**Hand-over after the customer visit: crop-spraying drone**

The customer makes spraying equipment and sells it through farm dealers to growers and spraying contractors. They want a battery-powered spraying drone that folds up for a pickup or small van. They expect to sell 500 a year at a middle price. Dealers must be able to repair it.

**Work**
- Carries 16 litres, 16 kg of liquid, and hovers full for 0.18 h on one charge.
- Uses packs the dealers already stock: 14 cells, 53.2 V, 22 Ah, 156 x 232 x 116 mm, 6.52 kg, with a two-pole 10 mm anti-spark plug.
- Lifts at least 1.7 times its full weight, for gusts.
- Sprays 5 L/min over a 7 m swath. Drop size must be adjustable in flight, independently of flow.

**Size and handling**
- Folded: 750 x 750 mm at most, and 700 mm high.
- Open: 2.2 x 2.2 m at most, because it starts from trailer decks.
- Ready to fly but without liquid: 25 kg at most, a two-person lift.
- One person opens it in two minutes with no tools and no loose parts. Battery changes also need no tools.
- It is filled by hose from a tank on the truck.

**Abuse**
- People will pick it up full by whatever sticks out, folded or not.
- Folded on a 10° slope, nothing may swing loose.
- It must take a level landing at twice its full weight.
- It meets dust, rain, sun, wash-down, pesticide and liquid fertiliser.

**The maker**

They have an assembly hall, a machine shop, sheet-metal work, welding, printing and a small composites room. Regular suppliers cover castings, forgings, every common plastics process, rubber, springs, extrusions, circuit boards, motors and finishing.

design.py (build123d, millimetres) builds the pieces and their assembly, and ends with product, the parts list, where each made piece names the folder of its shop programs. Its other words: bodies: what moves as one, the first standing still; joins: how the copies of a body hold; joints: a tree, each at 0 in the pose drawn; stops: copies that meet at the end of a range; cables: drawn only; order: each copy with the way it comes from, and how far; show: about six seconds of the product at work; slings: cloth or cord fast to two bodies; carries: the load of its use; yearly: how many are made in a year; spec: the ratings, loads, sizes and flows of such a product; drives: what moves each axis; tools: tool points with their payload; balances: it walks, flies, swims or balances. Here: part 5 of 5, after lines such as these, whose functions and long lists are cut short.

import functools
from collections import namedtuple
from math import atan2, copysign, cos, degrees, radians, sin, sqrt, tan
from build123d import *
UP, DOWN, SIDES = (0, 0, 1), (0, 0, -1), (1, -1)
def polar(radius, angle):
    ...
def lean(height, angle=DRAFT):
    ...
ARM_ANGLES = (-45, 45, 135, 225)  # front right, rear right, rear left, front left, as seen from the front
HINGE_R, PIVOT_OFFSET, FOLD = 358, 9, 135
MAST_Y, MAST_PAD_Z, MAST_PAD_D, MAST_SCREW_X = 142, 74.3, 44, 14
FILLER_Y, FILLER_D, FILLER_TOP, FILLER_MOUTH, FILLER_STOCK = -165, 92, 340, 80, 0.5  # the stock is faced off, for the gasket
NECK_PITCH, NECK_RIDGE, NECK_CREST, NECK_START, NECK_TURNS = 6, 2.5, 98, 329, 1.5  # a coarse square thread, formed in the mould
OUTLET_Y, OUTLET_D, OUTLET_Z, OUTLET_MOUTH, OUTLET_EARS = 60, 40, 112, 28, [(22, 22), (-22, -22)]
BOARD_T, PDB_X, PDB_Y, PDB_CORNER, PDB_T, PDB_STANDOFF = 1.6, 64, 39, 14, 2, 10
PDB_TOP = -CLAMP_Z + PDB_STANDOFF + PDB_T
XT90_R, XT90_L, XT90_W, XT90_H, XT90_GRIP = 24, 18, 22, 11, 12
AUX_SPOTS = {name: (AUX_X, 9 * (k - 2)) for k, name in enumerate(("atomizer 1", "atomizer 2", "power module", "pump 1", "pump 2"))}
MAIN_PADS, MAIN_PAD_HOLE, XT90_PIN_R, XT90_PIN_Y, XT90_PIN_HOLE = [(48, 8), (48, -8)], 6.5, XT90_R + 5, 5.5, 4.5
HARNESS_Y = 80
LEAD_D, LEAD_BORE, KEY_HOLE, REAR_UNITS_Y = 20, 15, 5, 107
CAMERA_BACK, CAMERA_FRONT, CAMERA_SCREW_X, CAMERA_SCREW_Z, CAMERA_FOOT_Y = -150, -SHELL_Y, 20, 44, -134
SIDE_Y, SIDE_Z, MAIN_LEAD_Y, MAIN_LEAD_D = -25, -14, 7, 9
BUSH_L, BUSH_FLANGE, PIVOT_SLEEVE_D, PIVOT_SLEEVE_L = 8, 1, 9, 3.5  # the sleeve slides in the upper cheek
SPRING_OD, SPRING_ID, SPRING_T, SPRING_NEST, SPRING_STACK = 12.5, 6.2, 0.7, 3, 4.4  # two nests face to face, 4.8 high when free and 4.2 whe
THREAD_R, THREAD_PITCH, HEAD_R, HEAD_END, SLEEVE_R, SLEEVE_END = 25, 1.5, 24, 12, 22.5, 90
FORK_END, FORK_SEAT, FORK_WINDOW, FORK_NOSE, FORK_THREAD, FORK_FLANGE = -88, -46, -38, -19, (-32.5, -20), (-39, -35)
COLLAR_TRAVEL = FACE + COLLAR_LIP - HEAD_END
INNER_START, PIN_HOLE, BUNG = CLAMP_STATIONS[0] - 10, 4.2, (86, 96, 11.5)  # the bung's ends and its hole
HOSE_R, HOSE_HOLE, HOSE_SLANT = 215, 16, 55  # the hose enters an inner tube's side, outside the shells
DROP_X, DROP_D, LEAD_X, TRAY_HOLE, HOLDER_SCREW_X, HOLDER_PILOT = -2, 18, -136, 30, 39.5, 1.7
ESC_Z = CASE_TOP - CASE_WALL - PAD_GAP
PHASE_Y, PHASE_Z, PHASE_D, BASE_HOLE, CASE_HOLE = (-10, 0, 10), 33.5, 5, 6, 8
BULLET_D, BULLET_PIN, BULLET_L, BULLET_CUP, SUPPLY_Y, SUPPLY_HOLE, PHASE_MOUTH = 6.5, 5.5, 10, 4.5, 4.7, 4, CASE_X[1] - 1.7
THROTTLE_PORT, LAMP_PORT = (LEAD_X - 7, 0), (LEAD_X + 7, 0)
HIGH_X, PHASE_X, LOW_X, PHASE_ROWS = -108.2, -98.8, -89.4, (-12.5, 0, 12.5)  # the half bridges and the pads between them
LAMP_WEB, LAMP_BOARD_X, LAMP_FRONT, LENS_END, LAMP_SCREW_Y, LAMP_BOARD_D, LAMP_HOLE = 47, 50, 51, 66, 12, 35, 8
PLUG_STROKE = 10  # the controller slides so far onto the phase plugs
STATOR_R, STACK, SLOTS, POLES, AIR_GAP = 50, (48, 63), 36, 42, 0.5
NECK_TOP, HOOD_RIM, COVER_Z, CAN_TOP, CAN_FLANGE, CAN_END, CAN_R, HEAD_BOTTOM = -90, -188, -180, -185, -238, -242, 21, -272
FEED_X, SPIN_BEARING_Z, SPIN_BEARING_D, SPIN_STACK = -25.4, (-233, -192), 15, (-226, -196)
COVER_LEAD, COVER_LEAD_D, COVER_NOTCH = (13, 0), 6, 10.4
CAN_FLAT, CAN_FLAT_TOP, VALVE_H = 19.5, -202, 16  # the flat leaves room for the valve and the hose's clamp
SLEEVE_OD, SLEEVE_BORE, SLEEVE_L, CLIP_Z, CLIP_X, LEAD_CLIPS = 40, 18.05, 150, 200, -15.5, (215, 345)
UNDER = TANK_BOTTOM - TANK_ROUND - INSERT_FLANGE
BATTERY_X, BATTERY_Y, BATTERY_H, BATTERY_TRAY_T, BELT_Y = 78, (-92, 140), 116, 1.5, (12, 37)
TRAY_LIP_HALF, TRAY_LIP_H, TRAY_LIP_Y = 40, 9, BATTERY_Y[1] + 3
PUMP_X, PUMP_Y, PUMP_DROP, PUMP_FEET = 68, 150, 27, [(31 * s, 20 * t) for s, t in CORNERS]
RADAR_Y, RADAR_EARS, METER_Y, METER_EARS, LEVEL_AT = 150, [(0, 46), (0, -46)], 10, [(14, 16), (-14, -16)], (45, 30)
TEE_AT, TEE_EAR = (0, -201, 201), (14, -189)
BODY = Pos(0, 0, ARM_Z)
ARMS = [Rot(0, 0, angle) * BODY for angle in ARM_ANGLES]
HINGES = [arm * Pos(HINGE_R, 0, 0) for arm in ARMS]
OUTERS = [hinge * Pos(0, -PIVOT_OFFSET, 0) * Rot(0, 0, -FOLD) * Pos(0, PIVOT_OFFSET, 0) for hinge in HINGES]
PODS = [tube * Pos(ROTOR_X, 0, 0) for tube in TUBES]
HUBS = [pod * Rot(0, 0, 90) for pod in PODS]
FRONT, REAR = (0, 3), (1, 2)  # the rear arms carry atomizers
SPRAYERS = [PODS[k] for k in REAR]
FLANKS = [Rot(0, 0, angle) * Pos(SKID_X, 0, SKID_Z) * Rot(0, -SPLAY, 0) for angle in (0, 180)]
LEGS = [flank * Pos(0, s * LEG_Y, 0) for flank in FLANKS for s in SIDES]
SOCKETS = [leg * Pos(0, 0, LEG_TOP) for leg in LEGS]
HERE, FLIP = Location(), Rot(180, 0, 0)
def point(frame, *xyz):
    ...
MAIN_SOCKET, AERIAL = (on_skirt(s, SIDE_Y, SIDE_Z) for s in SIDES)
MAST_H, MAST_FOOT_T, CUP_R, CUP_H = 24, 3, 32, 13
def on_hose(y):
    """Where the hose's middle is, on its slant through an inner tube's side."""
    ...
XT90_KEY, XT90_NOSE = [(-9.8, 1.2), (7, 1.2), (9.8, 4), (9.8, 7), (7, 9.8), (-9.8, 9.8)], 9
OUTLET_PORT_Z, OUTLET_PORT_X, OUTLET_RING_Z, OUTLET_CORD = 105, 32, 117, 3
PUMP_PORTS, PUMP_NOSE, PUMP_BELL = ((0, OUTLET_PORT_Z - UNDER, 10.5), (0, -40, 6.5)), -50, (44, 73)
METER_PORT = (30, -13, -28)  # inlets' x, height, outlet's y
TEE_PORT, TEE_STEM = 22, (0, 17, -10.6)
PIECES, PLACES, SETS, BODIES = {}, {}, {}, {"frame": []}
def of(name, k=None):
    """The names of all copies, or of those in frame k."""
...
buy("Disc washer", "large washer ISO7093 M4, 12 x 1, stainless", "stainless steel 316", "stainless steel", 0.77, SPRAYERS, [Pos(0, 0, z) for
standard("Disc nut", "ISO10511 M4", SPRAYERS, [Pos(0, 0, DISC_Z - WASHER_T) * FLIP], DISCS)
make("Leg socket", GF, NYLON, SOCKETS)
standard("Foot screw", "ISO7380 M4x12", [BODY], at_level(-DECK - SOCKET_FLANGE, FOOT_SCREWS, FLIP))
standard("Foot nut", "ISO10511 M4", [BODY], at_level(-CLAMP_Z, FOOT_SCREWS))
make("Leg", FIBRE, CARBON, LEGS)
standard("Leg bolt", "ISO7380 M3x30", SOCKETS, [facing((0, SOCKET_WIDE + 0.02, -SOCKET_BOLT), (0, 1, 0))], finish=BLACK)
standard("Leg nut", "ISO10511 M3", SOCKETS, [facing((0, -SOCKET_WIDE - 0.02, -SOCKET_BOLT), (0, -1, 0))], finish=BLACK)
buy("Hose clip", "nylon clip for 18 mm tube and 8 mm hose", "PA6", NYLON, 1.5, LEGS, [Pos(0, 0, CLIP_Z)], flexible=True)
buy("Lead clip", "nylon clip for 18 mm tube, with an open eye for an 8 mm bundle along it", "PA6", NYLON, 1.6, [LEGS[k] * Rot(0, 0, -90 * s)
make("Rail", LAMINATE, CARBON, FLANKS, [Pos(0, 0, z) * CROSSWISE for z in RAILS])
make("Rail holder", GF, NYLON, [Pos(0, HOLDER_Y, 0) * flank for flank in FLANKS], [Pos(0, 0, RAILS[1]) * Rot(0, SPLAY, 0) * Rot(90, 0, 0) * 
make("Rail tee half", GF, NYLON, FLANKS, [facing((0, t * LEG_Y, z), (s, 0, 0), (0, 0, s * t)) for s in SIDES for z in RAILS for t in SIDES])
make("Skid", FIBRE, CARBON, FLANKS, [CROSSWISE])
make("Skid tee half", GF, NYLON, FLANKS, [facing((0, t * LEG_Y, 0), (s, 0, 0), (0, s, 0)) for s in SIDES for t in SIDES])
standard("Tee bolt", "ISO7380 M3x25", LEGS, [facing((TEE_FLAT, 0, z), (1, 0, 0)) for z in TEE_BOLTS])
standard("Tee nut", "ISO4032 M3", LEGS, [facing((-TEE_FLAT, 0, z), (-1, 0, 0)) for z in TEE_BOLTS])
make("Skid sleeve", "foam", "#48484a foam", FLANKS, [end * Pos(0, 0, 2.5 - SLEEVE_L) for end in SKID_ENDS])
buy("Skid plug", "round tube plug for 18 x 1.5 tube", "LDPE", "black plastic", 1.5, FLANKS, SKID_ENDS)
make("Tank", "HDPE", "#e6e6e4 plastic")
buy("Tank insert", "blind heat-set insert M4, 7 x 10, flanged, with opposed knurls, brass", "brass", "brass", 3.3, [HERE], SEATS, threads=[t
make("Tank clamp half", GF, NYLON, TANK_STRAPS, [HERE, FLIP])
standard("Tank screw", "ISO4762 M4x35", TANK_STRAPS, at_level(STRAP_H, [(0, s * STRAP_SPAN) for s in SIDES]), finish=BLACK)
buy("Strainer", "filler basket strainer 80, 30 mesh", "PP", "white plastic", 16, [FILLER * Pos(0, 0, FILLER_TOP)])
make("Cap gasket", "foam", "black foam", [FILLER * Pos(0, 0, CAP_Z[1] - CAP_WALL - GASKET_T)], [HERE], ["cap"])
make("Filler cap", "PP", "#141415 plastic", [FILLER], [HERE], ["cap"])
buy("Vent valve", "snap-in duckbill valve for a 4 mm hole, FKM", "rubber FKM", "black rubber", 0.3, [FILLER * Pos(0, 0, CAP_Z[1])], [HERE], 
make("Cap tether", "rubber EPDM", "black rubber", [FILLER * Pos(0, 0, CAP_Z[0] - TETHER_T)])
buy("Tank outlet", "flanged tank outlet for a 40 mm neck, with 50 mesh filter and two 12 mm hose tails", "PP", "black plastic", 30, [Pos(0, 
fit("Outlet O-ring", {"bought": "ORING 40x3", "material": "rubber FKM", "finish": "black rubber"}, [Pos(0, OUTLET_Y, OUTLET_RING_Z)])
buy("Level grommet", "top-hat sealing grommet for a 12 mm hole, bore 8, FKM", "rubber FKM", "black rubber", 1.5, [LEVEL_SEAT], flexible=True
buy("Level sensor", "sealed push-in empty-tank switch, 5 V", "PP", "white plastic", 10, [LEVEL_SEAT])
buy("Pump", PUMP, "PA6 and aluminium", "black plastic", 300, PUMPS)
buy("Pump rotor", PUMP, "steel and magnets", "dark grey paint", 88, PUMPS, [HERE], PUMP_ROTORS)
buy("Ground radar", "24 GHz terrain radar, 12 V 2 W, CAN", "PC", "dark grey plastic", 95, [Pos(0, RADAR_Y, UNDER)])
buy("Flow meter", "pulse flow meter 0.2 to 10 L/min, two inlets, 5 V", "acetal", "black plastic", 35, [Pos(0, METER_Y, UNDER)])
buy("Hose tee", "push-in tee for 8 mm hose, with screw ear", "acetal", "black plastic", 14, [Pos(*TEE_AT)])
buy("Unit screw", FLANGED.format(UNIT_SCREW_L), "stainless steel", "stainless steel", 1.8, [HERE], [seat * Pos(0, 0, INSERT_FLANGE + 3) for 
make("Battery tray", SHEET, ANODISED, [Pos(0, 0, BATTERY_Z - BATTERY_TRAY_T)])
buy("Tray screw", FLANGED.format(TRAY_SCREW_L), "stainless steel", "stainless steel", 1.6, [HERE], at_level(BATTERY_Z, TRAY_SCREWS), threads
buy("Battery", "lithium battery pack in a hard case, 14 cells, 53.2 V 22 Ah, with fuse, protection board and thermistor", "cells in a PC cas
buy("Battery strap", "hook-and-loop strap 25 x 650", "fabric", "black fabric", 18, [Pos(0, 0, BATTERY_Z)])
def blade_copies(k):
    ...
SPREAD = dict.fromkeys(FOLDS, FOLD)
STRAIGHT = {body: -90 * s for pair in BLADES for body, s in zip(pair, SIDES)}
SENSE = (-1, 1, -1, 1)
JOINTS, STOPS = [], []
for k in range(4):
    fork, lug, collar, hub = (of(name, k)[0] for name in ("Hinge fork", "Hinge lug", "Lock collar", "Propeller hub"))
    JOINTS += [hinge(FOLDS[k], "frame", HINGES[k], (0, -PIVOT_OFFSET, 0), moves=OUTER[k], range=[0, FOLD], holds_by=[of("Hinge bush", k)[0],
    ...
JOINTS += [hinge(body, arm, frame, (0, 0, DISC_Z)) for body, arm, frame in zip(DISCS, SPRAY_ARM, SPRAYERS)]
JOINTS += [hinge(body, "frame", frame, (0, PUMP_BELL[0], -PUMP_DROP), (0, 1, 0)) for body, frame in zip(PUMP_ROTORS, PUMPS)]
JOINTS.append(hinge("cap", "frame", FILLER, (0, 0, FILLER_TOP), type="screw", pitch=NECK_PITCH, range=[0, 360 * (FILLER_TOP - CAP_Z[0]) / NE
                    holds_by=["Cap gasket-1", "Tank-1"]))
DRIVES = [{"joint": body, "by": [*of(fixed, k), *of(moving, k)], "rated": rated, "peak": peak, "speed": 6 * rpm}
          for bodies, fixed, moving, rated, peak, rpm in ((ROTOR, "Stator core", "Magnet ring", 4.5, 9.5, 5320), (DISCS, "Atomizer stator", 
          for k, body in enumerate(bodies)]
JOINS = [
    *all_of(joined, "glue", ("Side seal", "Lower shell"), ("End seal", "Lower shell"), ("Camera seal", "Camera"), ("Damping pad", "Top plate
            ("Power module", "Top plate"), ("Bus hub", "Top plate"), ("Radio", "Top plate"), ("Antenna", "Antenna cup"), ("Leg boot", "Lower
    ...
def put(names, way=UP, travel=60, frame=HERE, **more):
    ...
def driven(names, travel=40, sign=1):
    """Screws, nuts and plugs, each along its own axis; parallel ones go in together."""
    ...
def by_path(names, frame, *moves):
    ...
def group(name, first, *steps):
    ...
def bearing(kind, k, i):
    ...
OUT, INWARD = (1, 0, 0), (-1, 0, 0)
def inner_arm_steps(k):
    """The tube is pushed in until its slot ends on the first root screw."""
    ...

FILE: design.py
def centre_steps():
    brackets, screws, lower = of("Shell bracket"), of("Bracket screw"), len(LOWER_BRACKETS)
    return [
        {"put": of("Bottom plate")}, put(of("Plate grommet")[:1]), put(of("Root clamp")), *driven(of("Lower clamp screw")), put(brackets[:lower]), *driven(screws[:lower]),
        put(of("Leg socket"), DOWN), *driven(of("Foot screw")), *driven(of("Foot nut")), put(of("Board standoff")), *driven(of("Standoff screw")),
        group("distribution", of("Distribution board"), put(of("Motor socket") + of("Outlet socket")), put(of("Feed fuse"), DOWN)), put(["@distribution"]), *driven(of("Board screw")),
        *(step for k in range(4) for step in inner_arm_steps(k)), *driven(of("Pinch screw")),
        group("belly", of("Lower shell"), *driven(of("Radio aerial")), *driven(of("Aerial nut")), put(of("Side seal") + of("End seal") + of("Floor grommet"))),
        put(["@belly"], DOWN, 120), *driven(of("Belly screw")), *driven(of("Main socket")), *driven(of("Socket screw")),
        *(put([boot], DOWN, 50, min(SOCKETS, key=lambda at: (at.position - place_of(boot).position).length)) for boot in of("Leg boot")),
        group("deck", of("Top plate"), put(of("Plate grommet")[1:]), put(brackets[lower:], DOWN), *driven(screws[lower:]), put(of("Camera bracket")), *driven(of("Camera foot screw")),
              put(of("Camera") + of("Work lamp"), (0, -1, 0)), *driven(of("Camera screw")), put(of("Camera seal")), put(of("Damping pad")), put(copy for unit in AVIONICS for copy in of(unit))),
        put(["@deck"], UP, 100), *driven(of("Upper clamp screw"))]


def closing_steps():
    """The pods' supply leads are threaded in with their plugs on; those of pumps and atomizers get theirs afterwards. All are plugged in through the top plate's windows. Then the canopy goes on."""
    def through_window(k):
        (x, y), out = polar(1, ARM_ANGLES[k]), XT90_NOSE + 1
        return by_path(of("Motor plug", k), HERE, (out * x, out * y, 0), (0, 0, XT90_H + 4), (copysign(9, x), -copysign(30, y), 0), (0, 0, 60))

    return [*map(through_window, range(4)), put(of("Outlet plug")),
            group("canopy", of("Canopy"), put(of("Antenna mast")), *driven(of("Mast screw")), *driven(of("Mast nut")), put(of("Antenna cup")), put(of("Antenna"))),
            put(["@canopy"], UP, 130), *driven(of("Sealing washer")), *driven(of("Canopy screw"))]


def gear_steps(k):
    """One side of the landing gear, built flat and pushed into its sockets."""
    flank, legs = FLANKS[k], (2 * k, 2 * k + 1)
    on_legs = lambda name: [copy for i in legs for copy in of(name, i)]
    tees, feet, (low, high) = of("Rail tee half", k), of("Skid tee half", k), of("Rail", k)
    return [group(f"rail {k + 1}", [high], put(of("Rail holder", k), (0, 1, 0), 100, flank)),
            group(f"gear {k + 1}", on_legs("Leg"), *(put(of("Hose clip", i), frame=flank, travel=280) for i in legs), put(of("Lead clip", k), frame=flank, travel=280), put(tees[4:] + feet[2:], (-1, 0, 0), frame=flank),
                  put([f"@rail {k + 1}"], OUT, 80, flank), put([low, *of("Skid", k)], OUT, frame=flank), put(tees[:4] + feet[:2], OUT, frame=flank),
                  *driven(on_legs("Tee bolt")), *driven(on_legs("Tee nut")), *driven(of("Skid plug", k)), *driven(of("Skid sleeve", k), 160)),
            put([f"@gear {k + 1}"], DOWN, frame=flank), *driven(on_legs("Leg bolt")), *driven(on_legs("Leg nut"))]


def tank_steps():
    halves = of("Tank clamp half")
    return [*driven(halves[1::2], 20),
            group("tank", of("Tank"), *driven(of("Tank insert"), 20), *driven(of("Level grommet"), 50), *driven(of("Level sensor"), 50),
                  group("outlet", of("Tank outlet"), put(of("Outlet O-ring"))), put(["@outlet"], DOWN), put(of("Pump") + of("Pump rotor"), DOWN),
                  put(of("Ground radar") + of("Flow meter") + of("Hose tee"), DOWN), *driven(of("Unit screw")), put(of("Battery tray")), *driven(of("Tray screw")), put(of("Strainer"), UP, 70),
                  group("cap", of("Filler cap"), put(of("Cap gasket") + of("Vent valve"), DOWN)), put(["@cap"], UP, 20, lead=NECK_PITCH, at=(0, FILLER_Y, FILLER_TOP)),
                  {"put": of("Cap tether"), "in_place": "threaded"}),  # it is stretched over cap and knob
            put(["@tank"], DOWN, 350), *driven(halves[::2]), *driven(of("Tank screw"), 50)]


def arm_steps(k):
    """The motor is built and run on its own, with its plugs fixed in their holder. The controller comes last: its leads are fed into the tube, it is lowered behind the plugs and slid onto them."""
    n, pod, outer = k + 1, PODS[k], OUTERS[k]
    on_pod = lambda name, way=UP, travel=60: put(of(name, k) if name in PLACES else [name], way, travel, pod)
    return [group(f"bell {n}", of("Bell cap", k), on_pod("Rotor shaft"), put(bearing("Bearing", k, 1), DOWN, frame=pod), on_pod("Bearing spacer", DOWN), on_pod("Magnet ring", DOWN)),
            group(f"plugs {n}", of("Plug holder", k), on_pod("Phase plug", INWARD, 20)),
            group(f"motor {n}", of("Motor base", k), on_pod("Base sleeve", INWARD, 10), put(bearing("Bearing", k, 0), DOWN, frame=pod), on_pod("Circlip", DOWN), on_pod("Wave washer"),
                  put(of("Stator core", k) + of("Stator winding", k), frame=pod), on_pod(f"@plugs {n}", INWARD, 25), on_pod(f"@bell {n}"), on_pod("Shaft washer", DOWN), *driven(of("Shaft screw", k))),
            group(f"board {n}", of("Controller board", k), on_pod("Link capacitor")),
            group(f"controller {n}", of("Controller case", k), on_pod("Case sleeve", OUT, 10), on_pod("Phase socket", OUT, 20), on_pod("Thermal pad", DOWN), on_pod(f"@board {n}", DOWN), *driven(of("Controller screw", k))),
            group(f"pod {n}", of("Pod mount", k), on_pod("Motor dowel"), on_pod("Controller plate"), on_pod("Lead grommet"), on_pod(f"@motor {n}"), *driven(of("Motor screw", k), 50)),
            group(f"lamp {n}", of("Lamp holder", k), on_pod("Lamp grommet", OUT), on_pod("Lamp board", OUT), *driven(of("Lamp screw", k)), on_pod("Lamp lens", OUT)),
            group(f"lock {n}", of("Lock collar", k), put(of("Collar O-ring", k), OUT, frame=outer)),
            group(f"arm {n}", of("Hinge lug", k), *driven(of("Hinge bush", k), BUSH_L + 2), put([f"@lock {n}"], OUT, 100, outer), on_pod("Outer tube", OUT), *driven(of("Lug screw", k) + of("Lug top screw", k)),
                  on_pod("Controller band", OUT, 230), on_pod(f"@pod {n}", OUT, 230), *driven(of("Side screw", k)), on_pod(f"@lamp {n}", OUT), *driven(of("Holder screw", k)),
                  by_path([f"@controller {n}"], pod, (-PLUG_STROKE, 0, 0), (0, 0, 60)), *driven(of("Case screw", k) + of("Band screw", k)),
                  *(by_path([nut], pod, (0, 0, -6.5), (0, 30 * s, 0)) for nut, s in zip(of("Case nut", k), SIDES)), on_pod("Pod saddle", DOWN), on_pod("Nozzle hanger", DOWN), *driven(of("Saddle screw", k))),
            by_path([f"@arm {n}"], outer, (25, 0, 0), (0, 0, 200)), put(of("Pivot sleeve", k)),
            *(put([spring]) for spring in sorted(of("Pivot spring", k), key=lambda copy: point(place_of(copy), 0, 0, SPRING_T / 2)[2])), put(of("Pivot screw", k)),
            put(of("Pivot washer", k), DOWN, 20), put(of("Pivot nut", k), DOWN, 20)]


def propeller_steps(k):
    hub, washers = HUBS[k], of("Friction washer", k)
    return [put(of("Propeller hub", k), frame=hub), *driven(of("Hub screw", k)),
            *(put(names, frame=hub) for names in (of("Blade sleeve", k), of("Blade O-ring", k), washers[:2], blade_copies(k), washers[2:], of("Hub bar", k))), *driven(of("Blade bolt", k))]


def atomizer_steps(k):
    """Only the bare rod is turned home; nothing turns once hose and leads are in."""
    n, pod, (upper, lower) = k + 1, SPRAYERS[k], of("Disc washer", k)
    on_pod = lambda name, way=UP, travel=60: put(of(name, k) if name in PLACES else [name], way, travel, pod)
    return [group(f"spindle {n}", of("Atomizer spindle", k), on_pod("Atomizer rotor"), put(bearing("Spindle", k, 1), frame=pod)),
            group(f"atomizer {n}", of("Atomizer can", k), put(bearing("Spindle", k, 0), frame=pod), on_pod("Atomizer stator"), on_pod(f"@spindle {n}", UP, 120), on_pod("Spindle seal", DOWN), on_pod("Drip valve"), on_pod("Hose barb"),
                  on_pod("Feed head", DOWN), *driven(of("Head screw", k), 70), on_pod("Atomizer shroud", DOWN), on_pod(upper, DOWN), on_pod("Atomizer disc", DOWN), on_pod(lower, DOWN), *driven(of("Disc nut", k)),
                  on_pod("Spindle wave washer"), on_pod("Atomizer cover"), *driven(of("Cover screw", k)), on_pod("Cover sleeve"), on_pod("Atomizer driver"), on_pod("Atomizer hood"), *driven(of("Hood screw", k))),
            on_pod("Atomizer rod", DOWN, 30), on_pod(f"@atomizer {n}", DOWN), *driven(of("Rod screw", k))]


ORDER = [*centre_steps(), *gear_steps(0), *gear_steps(1), *tank_steps(), by_path(of("Battery"), HERE, (0, 0, TRAY_LIP_H - 1), (0, 350, 0)), {"put": of("Battery strap"), "in_place": "wound"},
         *(step for steps, count in ((arm_steps, 4), (atomizer_steps, 2)) for k in range(count) for step in steps(k)), *driven(of("Hanger plug"), 20, -1), *closing_steps(),
         *(step for k in range(4) for step in propeller_steps(k)), put(of("Battery plug"), (0, -1, 0), 30, MAIN_SOCKET)]


BEND = 3.4  # diameters
RED, BLACK_LEAD, GREY_LEAD, HOSE = "red rubber", "black rubber", "grey rubber", "#d8dadb plastic"


def via(frame, *spots, on="frame"):
    return [(on, point(frame, *spot), None) for spot in spots]


def cable(d, finish, corners):
    """A lead along corners (body, point, radius), each of them rounded."""
    points = [Vector(corner[1]) for corner in corners]
    ways = [(b - a).normalized() for a, b in zip(points, points[1:])]
    through = [(corners[0][0], points[0], ways[0])]
    for before, (body, _, radius), at, come, go in zip(corners, corners[1:], points[1:], ways, ways[1:]):
        reach = max(lean(radius or BEND * d, come.get_angle(go) / 2), d / 2)
        through += [(before[0], at - come * reach, come), (body, at + go * reach, go)]
    through.append((corners[-1][0], points[-1], ways[-1]))
    return {"d": d, "finish": finish, "through": [[body, list(at), list(way)] for body, at, way in through]}


def over_hinge(k, y, z):
    """Out of the inner tube, round the pivot and into the outer tube."""
    radius = PIVOT_OFFSET + y
    return [(OUTER[k], point(HINGES[k], lean(radius, FOLD / 2), y, z), radius + 0.5), *via(OUTERS[k], (SLEEVE_END, y, z), on=OUTER[k])]


# Where each lead lies across the hinge. It is cut to length on the folded arm; spread, its surplus snakes in the tubes.
PAIR, THROTTLE, SPRAY_LEAD, HOSE_Y = ((5.4, 2.4), (5.4, -2.4)), (1.6, 3.5), (1.6, 0), 12


def along_arm(k, y, z):
    """From the mouth of an inner tube through the bung, with a bow that passes the hose's entry, and over the hinge."""
    return [*via(ARMS[k], (BUNG[0] - 6, y - 3.7, z), (120, y - 3.7, z), (HOSE_R - 25, y - 11, z), (HOSE_R + 35, y - 11, z), (HINGE_R + FORK_SEAT - 10, y, z)), *over_hinge(k, y, z)]


def arm_cables(k):
    arm, (sx, sy) = ARMS[k], (round(v * sqrt(2)) for v in polar(1, ARM_ANGLES[k]))
    pod = lambda *spots: via(PODS[k], *spots, on=OUTER[k])
    plug, pins, pad = XT90_R + XT90_L + XT90_GRIP, PDB_TOP + XT90_H / 2, ESC_Z - BOARD_T
    leads = [cable(4.6, finish, [*via(arm, (plug, s * XT90_PIN_Y, pins), (plug + 6, s * XT90_PIN_Y, pins)), *along_arm(k, y, z), *pod((LEAD_X, s * SUPPLY_Y, z), (LEAD_X, s * SUPPLY_Y, pad))])
             for s, (y, z), finish in zip(SIDES, PAIR, (RED, BLACK_LEAD))]
    (x, y), (lamp_x, _) = THROTTLE_PORT, LAMP_PORT
    leads.append(cable(2.5, GREY_LEAD, [*via(BODY, *((sx * x, sy * y, z) for x, y, z in ((13.5, 35, 43), (13.5, 48, 43), (40, 48, 43), (40, 28, 43), (40, 28, 8)))), *along_arm(k, *THROTTLE),
                                        *pod((LEAD_X - 5.5, 0, THROTTLE[1]), (LEAD_X - 5.5, 0, 27), (x, y, pad))]))
    leads += [cable(1.4, finish, pod((lamp_x, y, pad), (LEAD_X + 5.5, y, 27), (LEAD_X + 5.5, y, 14), (20, y, 14), (34, 1.3 * y, 0), (LAMP_BOARD_X, 1.3 * y, 0))) for y, finish in ((0.9, RED), (-0.9, BLACK_LEAD))]
    for row, y in zip(PHASE_ROWS, PHASE_Y):
        leads += [cable(PHASE_D, BLACK_LEAD, pod((PHASE_X, row, pad - PHASE_D / 2), (PHASE_X + 6, row, PHASE_Z - 2), (-83, y, PHASE_Z - 2), (-76, y, PHASE_Z), (PHASE_MOUTH - BULLET_L, y, PHASE_Z))),
                  cable(PHASE_D, BLACK_LEAD, pod((PHASE_MOUTH + BULLET_CUP, y, PHASE_Z), (-44.5, y, PHASE_Z), (-sqrt(39**2 - y**2), y, STACK[0] - 3)))]
    return leads

def spray_cables(i):
    k, s = REAR[i], SIDES[i]
    pod = lambda *spots: via(PODS[k], *spots, on=OUTER[k])
    side = lambda *spots: via(HERE, *((s * x, y, z) for x, y, z in spots))
    (clip_x, _, clip_z), (x, y), (px, py), top = point(FLANKS[0], CLIP_X, 0, CLIP_Z), AUX_SPOTS[f"atomizer {i + 1}"], AUX_SPOTS[f"pump {i + 1}"], PDB_TOP + 14
    inlet, outlet, meter = UNDER + PUMP_PORTS[0][1], UNDER + PUMP_PORTS[1][1], UNDER + METER_PORT[1]
    return [cable(12, HOSE, [*side((OUTLET_PORT_X, OUTLET_Y, inlet)), ("frame", (s * PUMP_X, OUTLET_Y, inlet), 35.9), *side((PUMP_X, PUMP_Y + PUMP_NOSE, inlet))]),
            cable(8, HOSE, side((PUMP_X, PUMP_Y + PUMP_NOSE, outlet), (PUMP_X, 60, outlet), (PUMP_X, METER_Y, meter), (METER_PORT[0], METER_Y, meter))),
            cable(8, HOSE, [*side((TEE_PORT, TEE_AT[1], TEE_AT[2]), (70, TEE_AT[1], TEE_AT[2] - 2), (122, -178, clip_z), (156, -135, clip_z), (clip_x, -88, clip_z), (clip_x, 135, clip_z), (172, 135, 320)),
                            *via(ARMS[k], (*on_hose(48)[:2], -65), on_hose(48), on_hose(4), (HOSE_R + 65, HOSE_Y, 0)), *over_hinge(k, HOSE_Y, 0),
                            *pod((-60, 0, 9), (-3, 0, 9), (-3, 0, -148), (FEED_X, 0, -168), (FEED_X, 0, CAN_FLANGE + VALVE_H + 13))]),
            cable(4, BLACK_LEAD, [*via(BODY, (x, y, top), (x, y, 14.5)), *via(ARMS[k], (38, -2, 14.5)), *along_arm(k, *SPRAY_LEAD), *pod((3, 4, 0), (3, 4, COVER_Z + 10))]),
            *(cable(1.4, BLACK_LEAD, pod((8, y, COVER_Z + 6), (COVER_LEAD[0], y, COVER_Z + 6), (COVER_LEAD[0], y, SPIN_STACK[1]))) for y in (-1.5, 0, 1.5)),
            cable(4, BLACK_LEAD, [*via(BODY, (px, py, top), (px, py, 19 + 4.5 * i), (s * 4, HARNESS_Y - 2.5, 19 + 4.5 * i)), *down_the_leg(s, (s * 4, -2.5), (1.6, 0)), *side((120, 110, 97), (120, 175, 97), (PUMP_X + 23, 175, 97))])]


ABOVE_BATTERY, UNDER_TANK = 414, 117


def down_the_leg(s, in_hole, in_clip):
    """Through the harness hole and the clips of a rear leg to the tank's flank, which leaves the battery's way clear."""
    (x, y), (out, back), high = in_hole, in_clip, ABOVE_BATTERY + 9
    leg = [point(LEGS[0], out, back - CLIP_X, z) for z in (LEAD_CLIPS[1] + 30, LEAD_CLIPS[0] - 37)]
    return via(HERE, (x, HARNESS_Y + y, high), *((s * x, y, z) for x, y, z in ((88, 92 + back, high), *leg, (150 + out, 87 + back, 172 - out))))


def body_cables():
    leads = []
    for s, finish, (x, y) in zip(SIDES, (RED, BLACK_LEAD), MAIN_PADS):
        side, lying = s * MAIN_LEAD_Y, PDB_TOP + MAIN_LEAD_D / 2
        leads += [cable(MAIN_LEAD_D, finish, [*via(HERE, (BATTERY_X, SIDE_Y + side, 384)), *via(BODY * MAIN_SOCKET, (side, -70, 13.5), (side, -38, 13.5))]),
                  cable(MAIN_LEAD_D, finish, [*via(BODY * MAIN_SOCKET, (side, 0, 0), (side, 0, -25)), *via(BODY, (85, y, lying), (x, y, lying))])]
    (x, y), front, back = AUX_SPOTS["power module"], REAR_UNITS_Y - 24, REAR_UNITS_Y + 24
    deck = {"module in": (3, [(x, y, PDB_TOP + 14), (x, y, 46), (x, -112, 46), (-9, -112, 36.5), (-9, -98, 36.5)]),
            "5 V": (2.5, [(0, -66, 36.5), (0, -58, 36.5), (4.5, -44, 43), (4.5, -35, 43)]),
            "12 V": (2.5, [(9, -66, 36.5), (9, -53, 36.5), (47, -53, 36.5), (47, front, 35.5)]),
            "radio supply": (2.5, [(-9, -66, 36.5), (-9, -53, 36.5), (-67, -53, 36.5), (-67, back + 12, 36), (-47, back + 12, 36), (-47, back, 36)]),
            "hub": (2.5, [(4.5, 35, 43), (4.5, 53, 43), (38, 53, 37), (38, front, 35.5)]),
            "radio": (2.5, [(-4.5, 35, 43), (-4.5, 53, 43), (-38, 53, 37), (-38, front, 36)]),
            "camera": (3, [(-33, CAMERA_BACK, 40), (-33, 40, 38), (-29, 58, 36), (-29, front, 36)]),
            "camera supply": (2.5, [(9, -98, 36.5), (9, -110, 36.5), (33, -125, 40), (33, CAMERA_BACK, 40)]),
            "aerial": (2, [(-47, front, 36), (-47, 42, 36), (-58, 28, 36), (-62, 24, 12), (-85, 0, SIDE_Z), (-125, SIDE_Y, SIDE_Z), point(AERIAL, 0, 0, -8)]),
            "antenna": (3, [(47, back, 35.5), (47, back + 12, 35.5), (72, back + 12, 37), (72, 95, 48), (0, 95, 58), (0, MAST_Y, 58), (0, MAST_Y, MAST_PAD_Z + MAST_H + 2.2)])}  # its loop lets the canopy lift off
    leads += [cable(d, GREY_LEAD, via(BODY, *spots)) for d, spots in deck.values()]
    low, (lx, ly) = UNDER_TANK, LEVEL_AT
    sensors = {"radar": (1, [(29, front, 35.5), (29, 60, 35.5), (3, 60, 41)], (3, 2.5), (-1.6, 1.4), [(122, 91, low), (37, 91, low), (37, RADAR_Y, 112), (27, RADAR_Y, 112)]),
               "level switch": (1, [(29, back, 35.5), (29, back + 10, 35.5), (0, back + 10, 41)], (0, 4.5), (-1.6, -1.4), [(122, 86, low), (lx, 86, low), (lx, ly + 8, low + 3)]),
               "flow meter": (-1, [(38, back, 35.5), (38, back + 13, 35.5), (-3, back + 13, 44)], (-3, 2.5), (-1.6, 0), [(-122, 88, low), (-38, 88, low), (-38, 29, low), (-8, 29, 112), (-8, METER_Y + 10, 112)])}
    return leads + [cable(2.5, GREY_LEAD, [*via(BODY, *start, (hole[0], HARNESS_Y + hole[1], start[-1][2])), *down_the_leg(s, hole, clip), *via(HERE, *end)]) for s, start, hole, clip, end in sensors.values()]


# Supply rails
#       The plug is the main switch and the stop: pulled, it cuts every drive. While propellers turn, a guarded switch on the handset stops them all. The pack's own fuse and board guard its cells; each of the five small outlets has a fuse.
#       Each motor socket (90 A) has one of 125 A, which blows only on a short, since a blown one drops the craft: each controller limits itself to 70 A from the supply and 100 A in a phase.
#   12 V 4 A and 5 V 3 A: power module, fed from an outlet of the distribution board. 12 V feeds the camera with its lamps, the radio, the bus hub and through it the radar; 5 V the flight controller.
#       The module also passes the outlets' CAN pair on to the bus hub.
# Drives and sensors
#   Rotors 1 to 4: a controller in each pod. Its sleeved 12 AWG supply pair is soldered in and potted, and ends in a keyed XT90 plug that is fitted and tested with it, so no pole can be swapped.
#       The throttle lead from the flight controller has a keyed three-pin plug, the lamp's lead one of two pins; the three 10 AWG phase leads end in plugs that are fixed in one holder.
#       It reads the rotor's angle from the windings, its current from a shunt and its heat from a thermistor, and feeds the pod's lamp through a fuse.
#   Atomizers 1 and 2: a potted driver under each hood; one four-core lead (53.2 V, CAN) from an outlet, three phase leads.
#   Pumps 1 and 2: built-in controllers; one four-core lead (53.2 V, CAN) from an outlet.
#   Satellite antenna, ground radar, flow meter and level switch: one lead each to the bus hub. Camera and aerial: one lead each to the radio.
# Liquid: tank, outlet filter, two pumps, flow meter, front tee, one hose through each rear arm, drip valve, feed head, disc; 6 L/min in all. No hose enters the electronics bay.
#   The drip valves hold 0.3 bar, or 3 m of head, when the pumps stand. The hoses' ear clamps, the braid round hose and leads at each hinge, which runs on round the leads through the slot under the controller, and the leads' small plugs aren't drawn
CABLES = [*body_cables(), *(lead for k in range(4) for lead in arm_cables(k)), *(lead for i in range(2) for lead in spray_cables(i)),
          cable(8, HOSE, via(HERE, (0, METER_Y + METER_PORT[2], UNDER + METER_PORT[1]), (0, -56.5, UNDER + METER_PORT[1]), Vector(TEE_AT) + Vector(TEE_STEM)))]

PAYLOAD = 16
product = {
    "name": "JSI folding spraying quadcopter",
    "yearly": 500,
    "pieces": PIECES,
    "bodies": BODIES,
    "joins": JOINS,
    "joints": JOINTS,
    "stops": STOPS,
    "slings": [["Cap tether-1", "frame", "cap"]],
    "drives": DRIVES,
    "tools": [{"on": "Tank-1", "at": [0, 20, 210], "payload_kg": PAYLOAD}],
    "balances": True,
    "carries": [{"on": ["Tank-1"], "newtons": round(9.81 * PAYLOAD)}],
    "cables": CABLES,
    "order": ORDER,
    "show": [{"move": SPREAD, "seconds": 1.5},
             {"move": {f"{collar}.slide": COLLAR_TRAVEL - 12 for collar in COLLAR}, "seconds": 0.4},
             {"move": {f"{collar}.{part}": to for collar in COLLAR for part, to in (("slide", COLLAR_TRAVEL), ("turn", 360 * 12 / THREAD_PITCH))}, "seconds": 0.8},
             {"move": STRAIGHT, "seconds": 1},
             {"light": True, "seconds": 0.3},
             {"move": {**{rotor: 1440 * sense for rotor, sense in zip(ROTOR, SENSE)}, **dict.fromkeys(DISCS, 2880), **dict.fromkeys(PUMP_ROTORS, 1440)}, "seconds": 3, "steady": True}],
    "spec": {"grams": 22800, "size": [648, 648, None], "volts": 53.2, "watts": 5500, "run_hours": 0.18,
             "flows": [{"of": "water", "bar": 0.03, "in": [0, FILLER_Y, FILLER_TOP - 10], "out": [OUTLET_PORT_X - 2, OUTLET_Y, OUTLET_PORT_Z], "bore": 6}]},
}
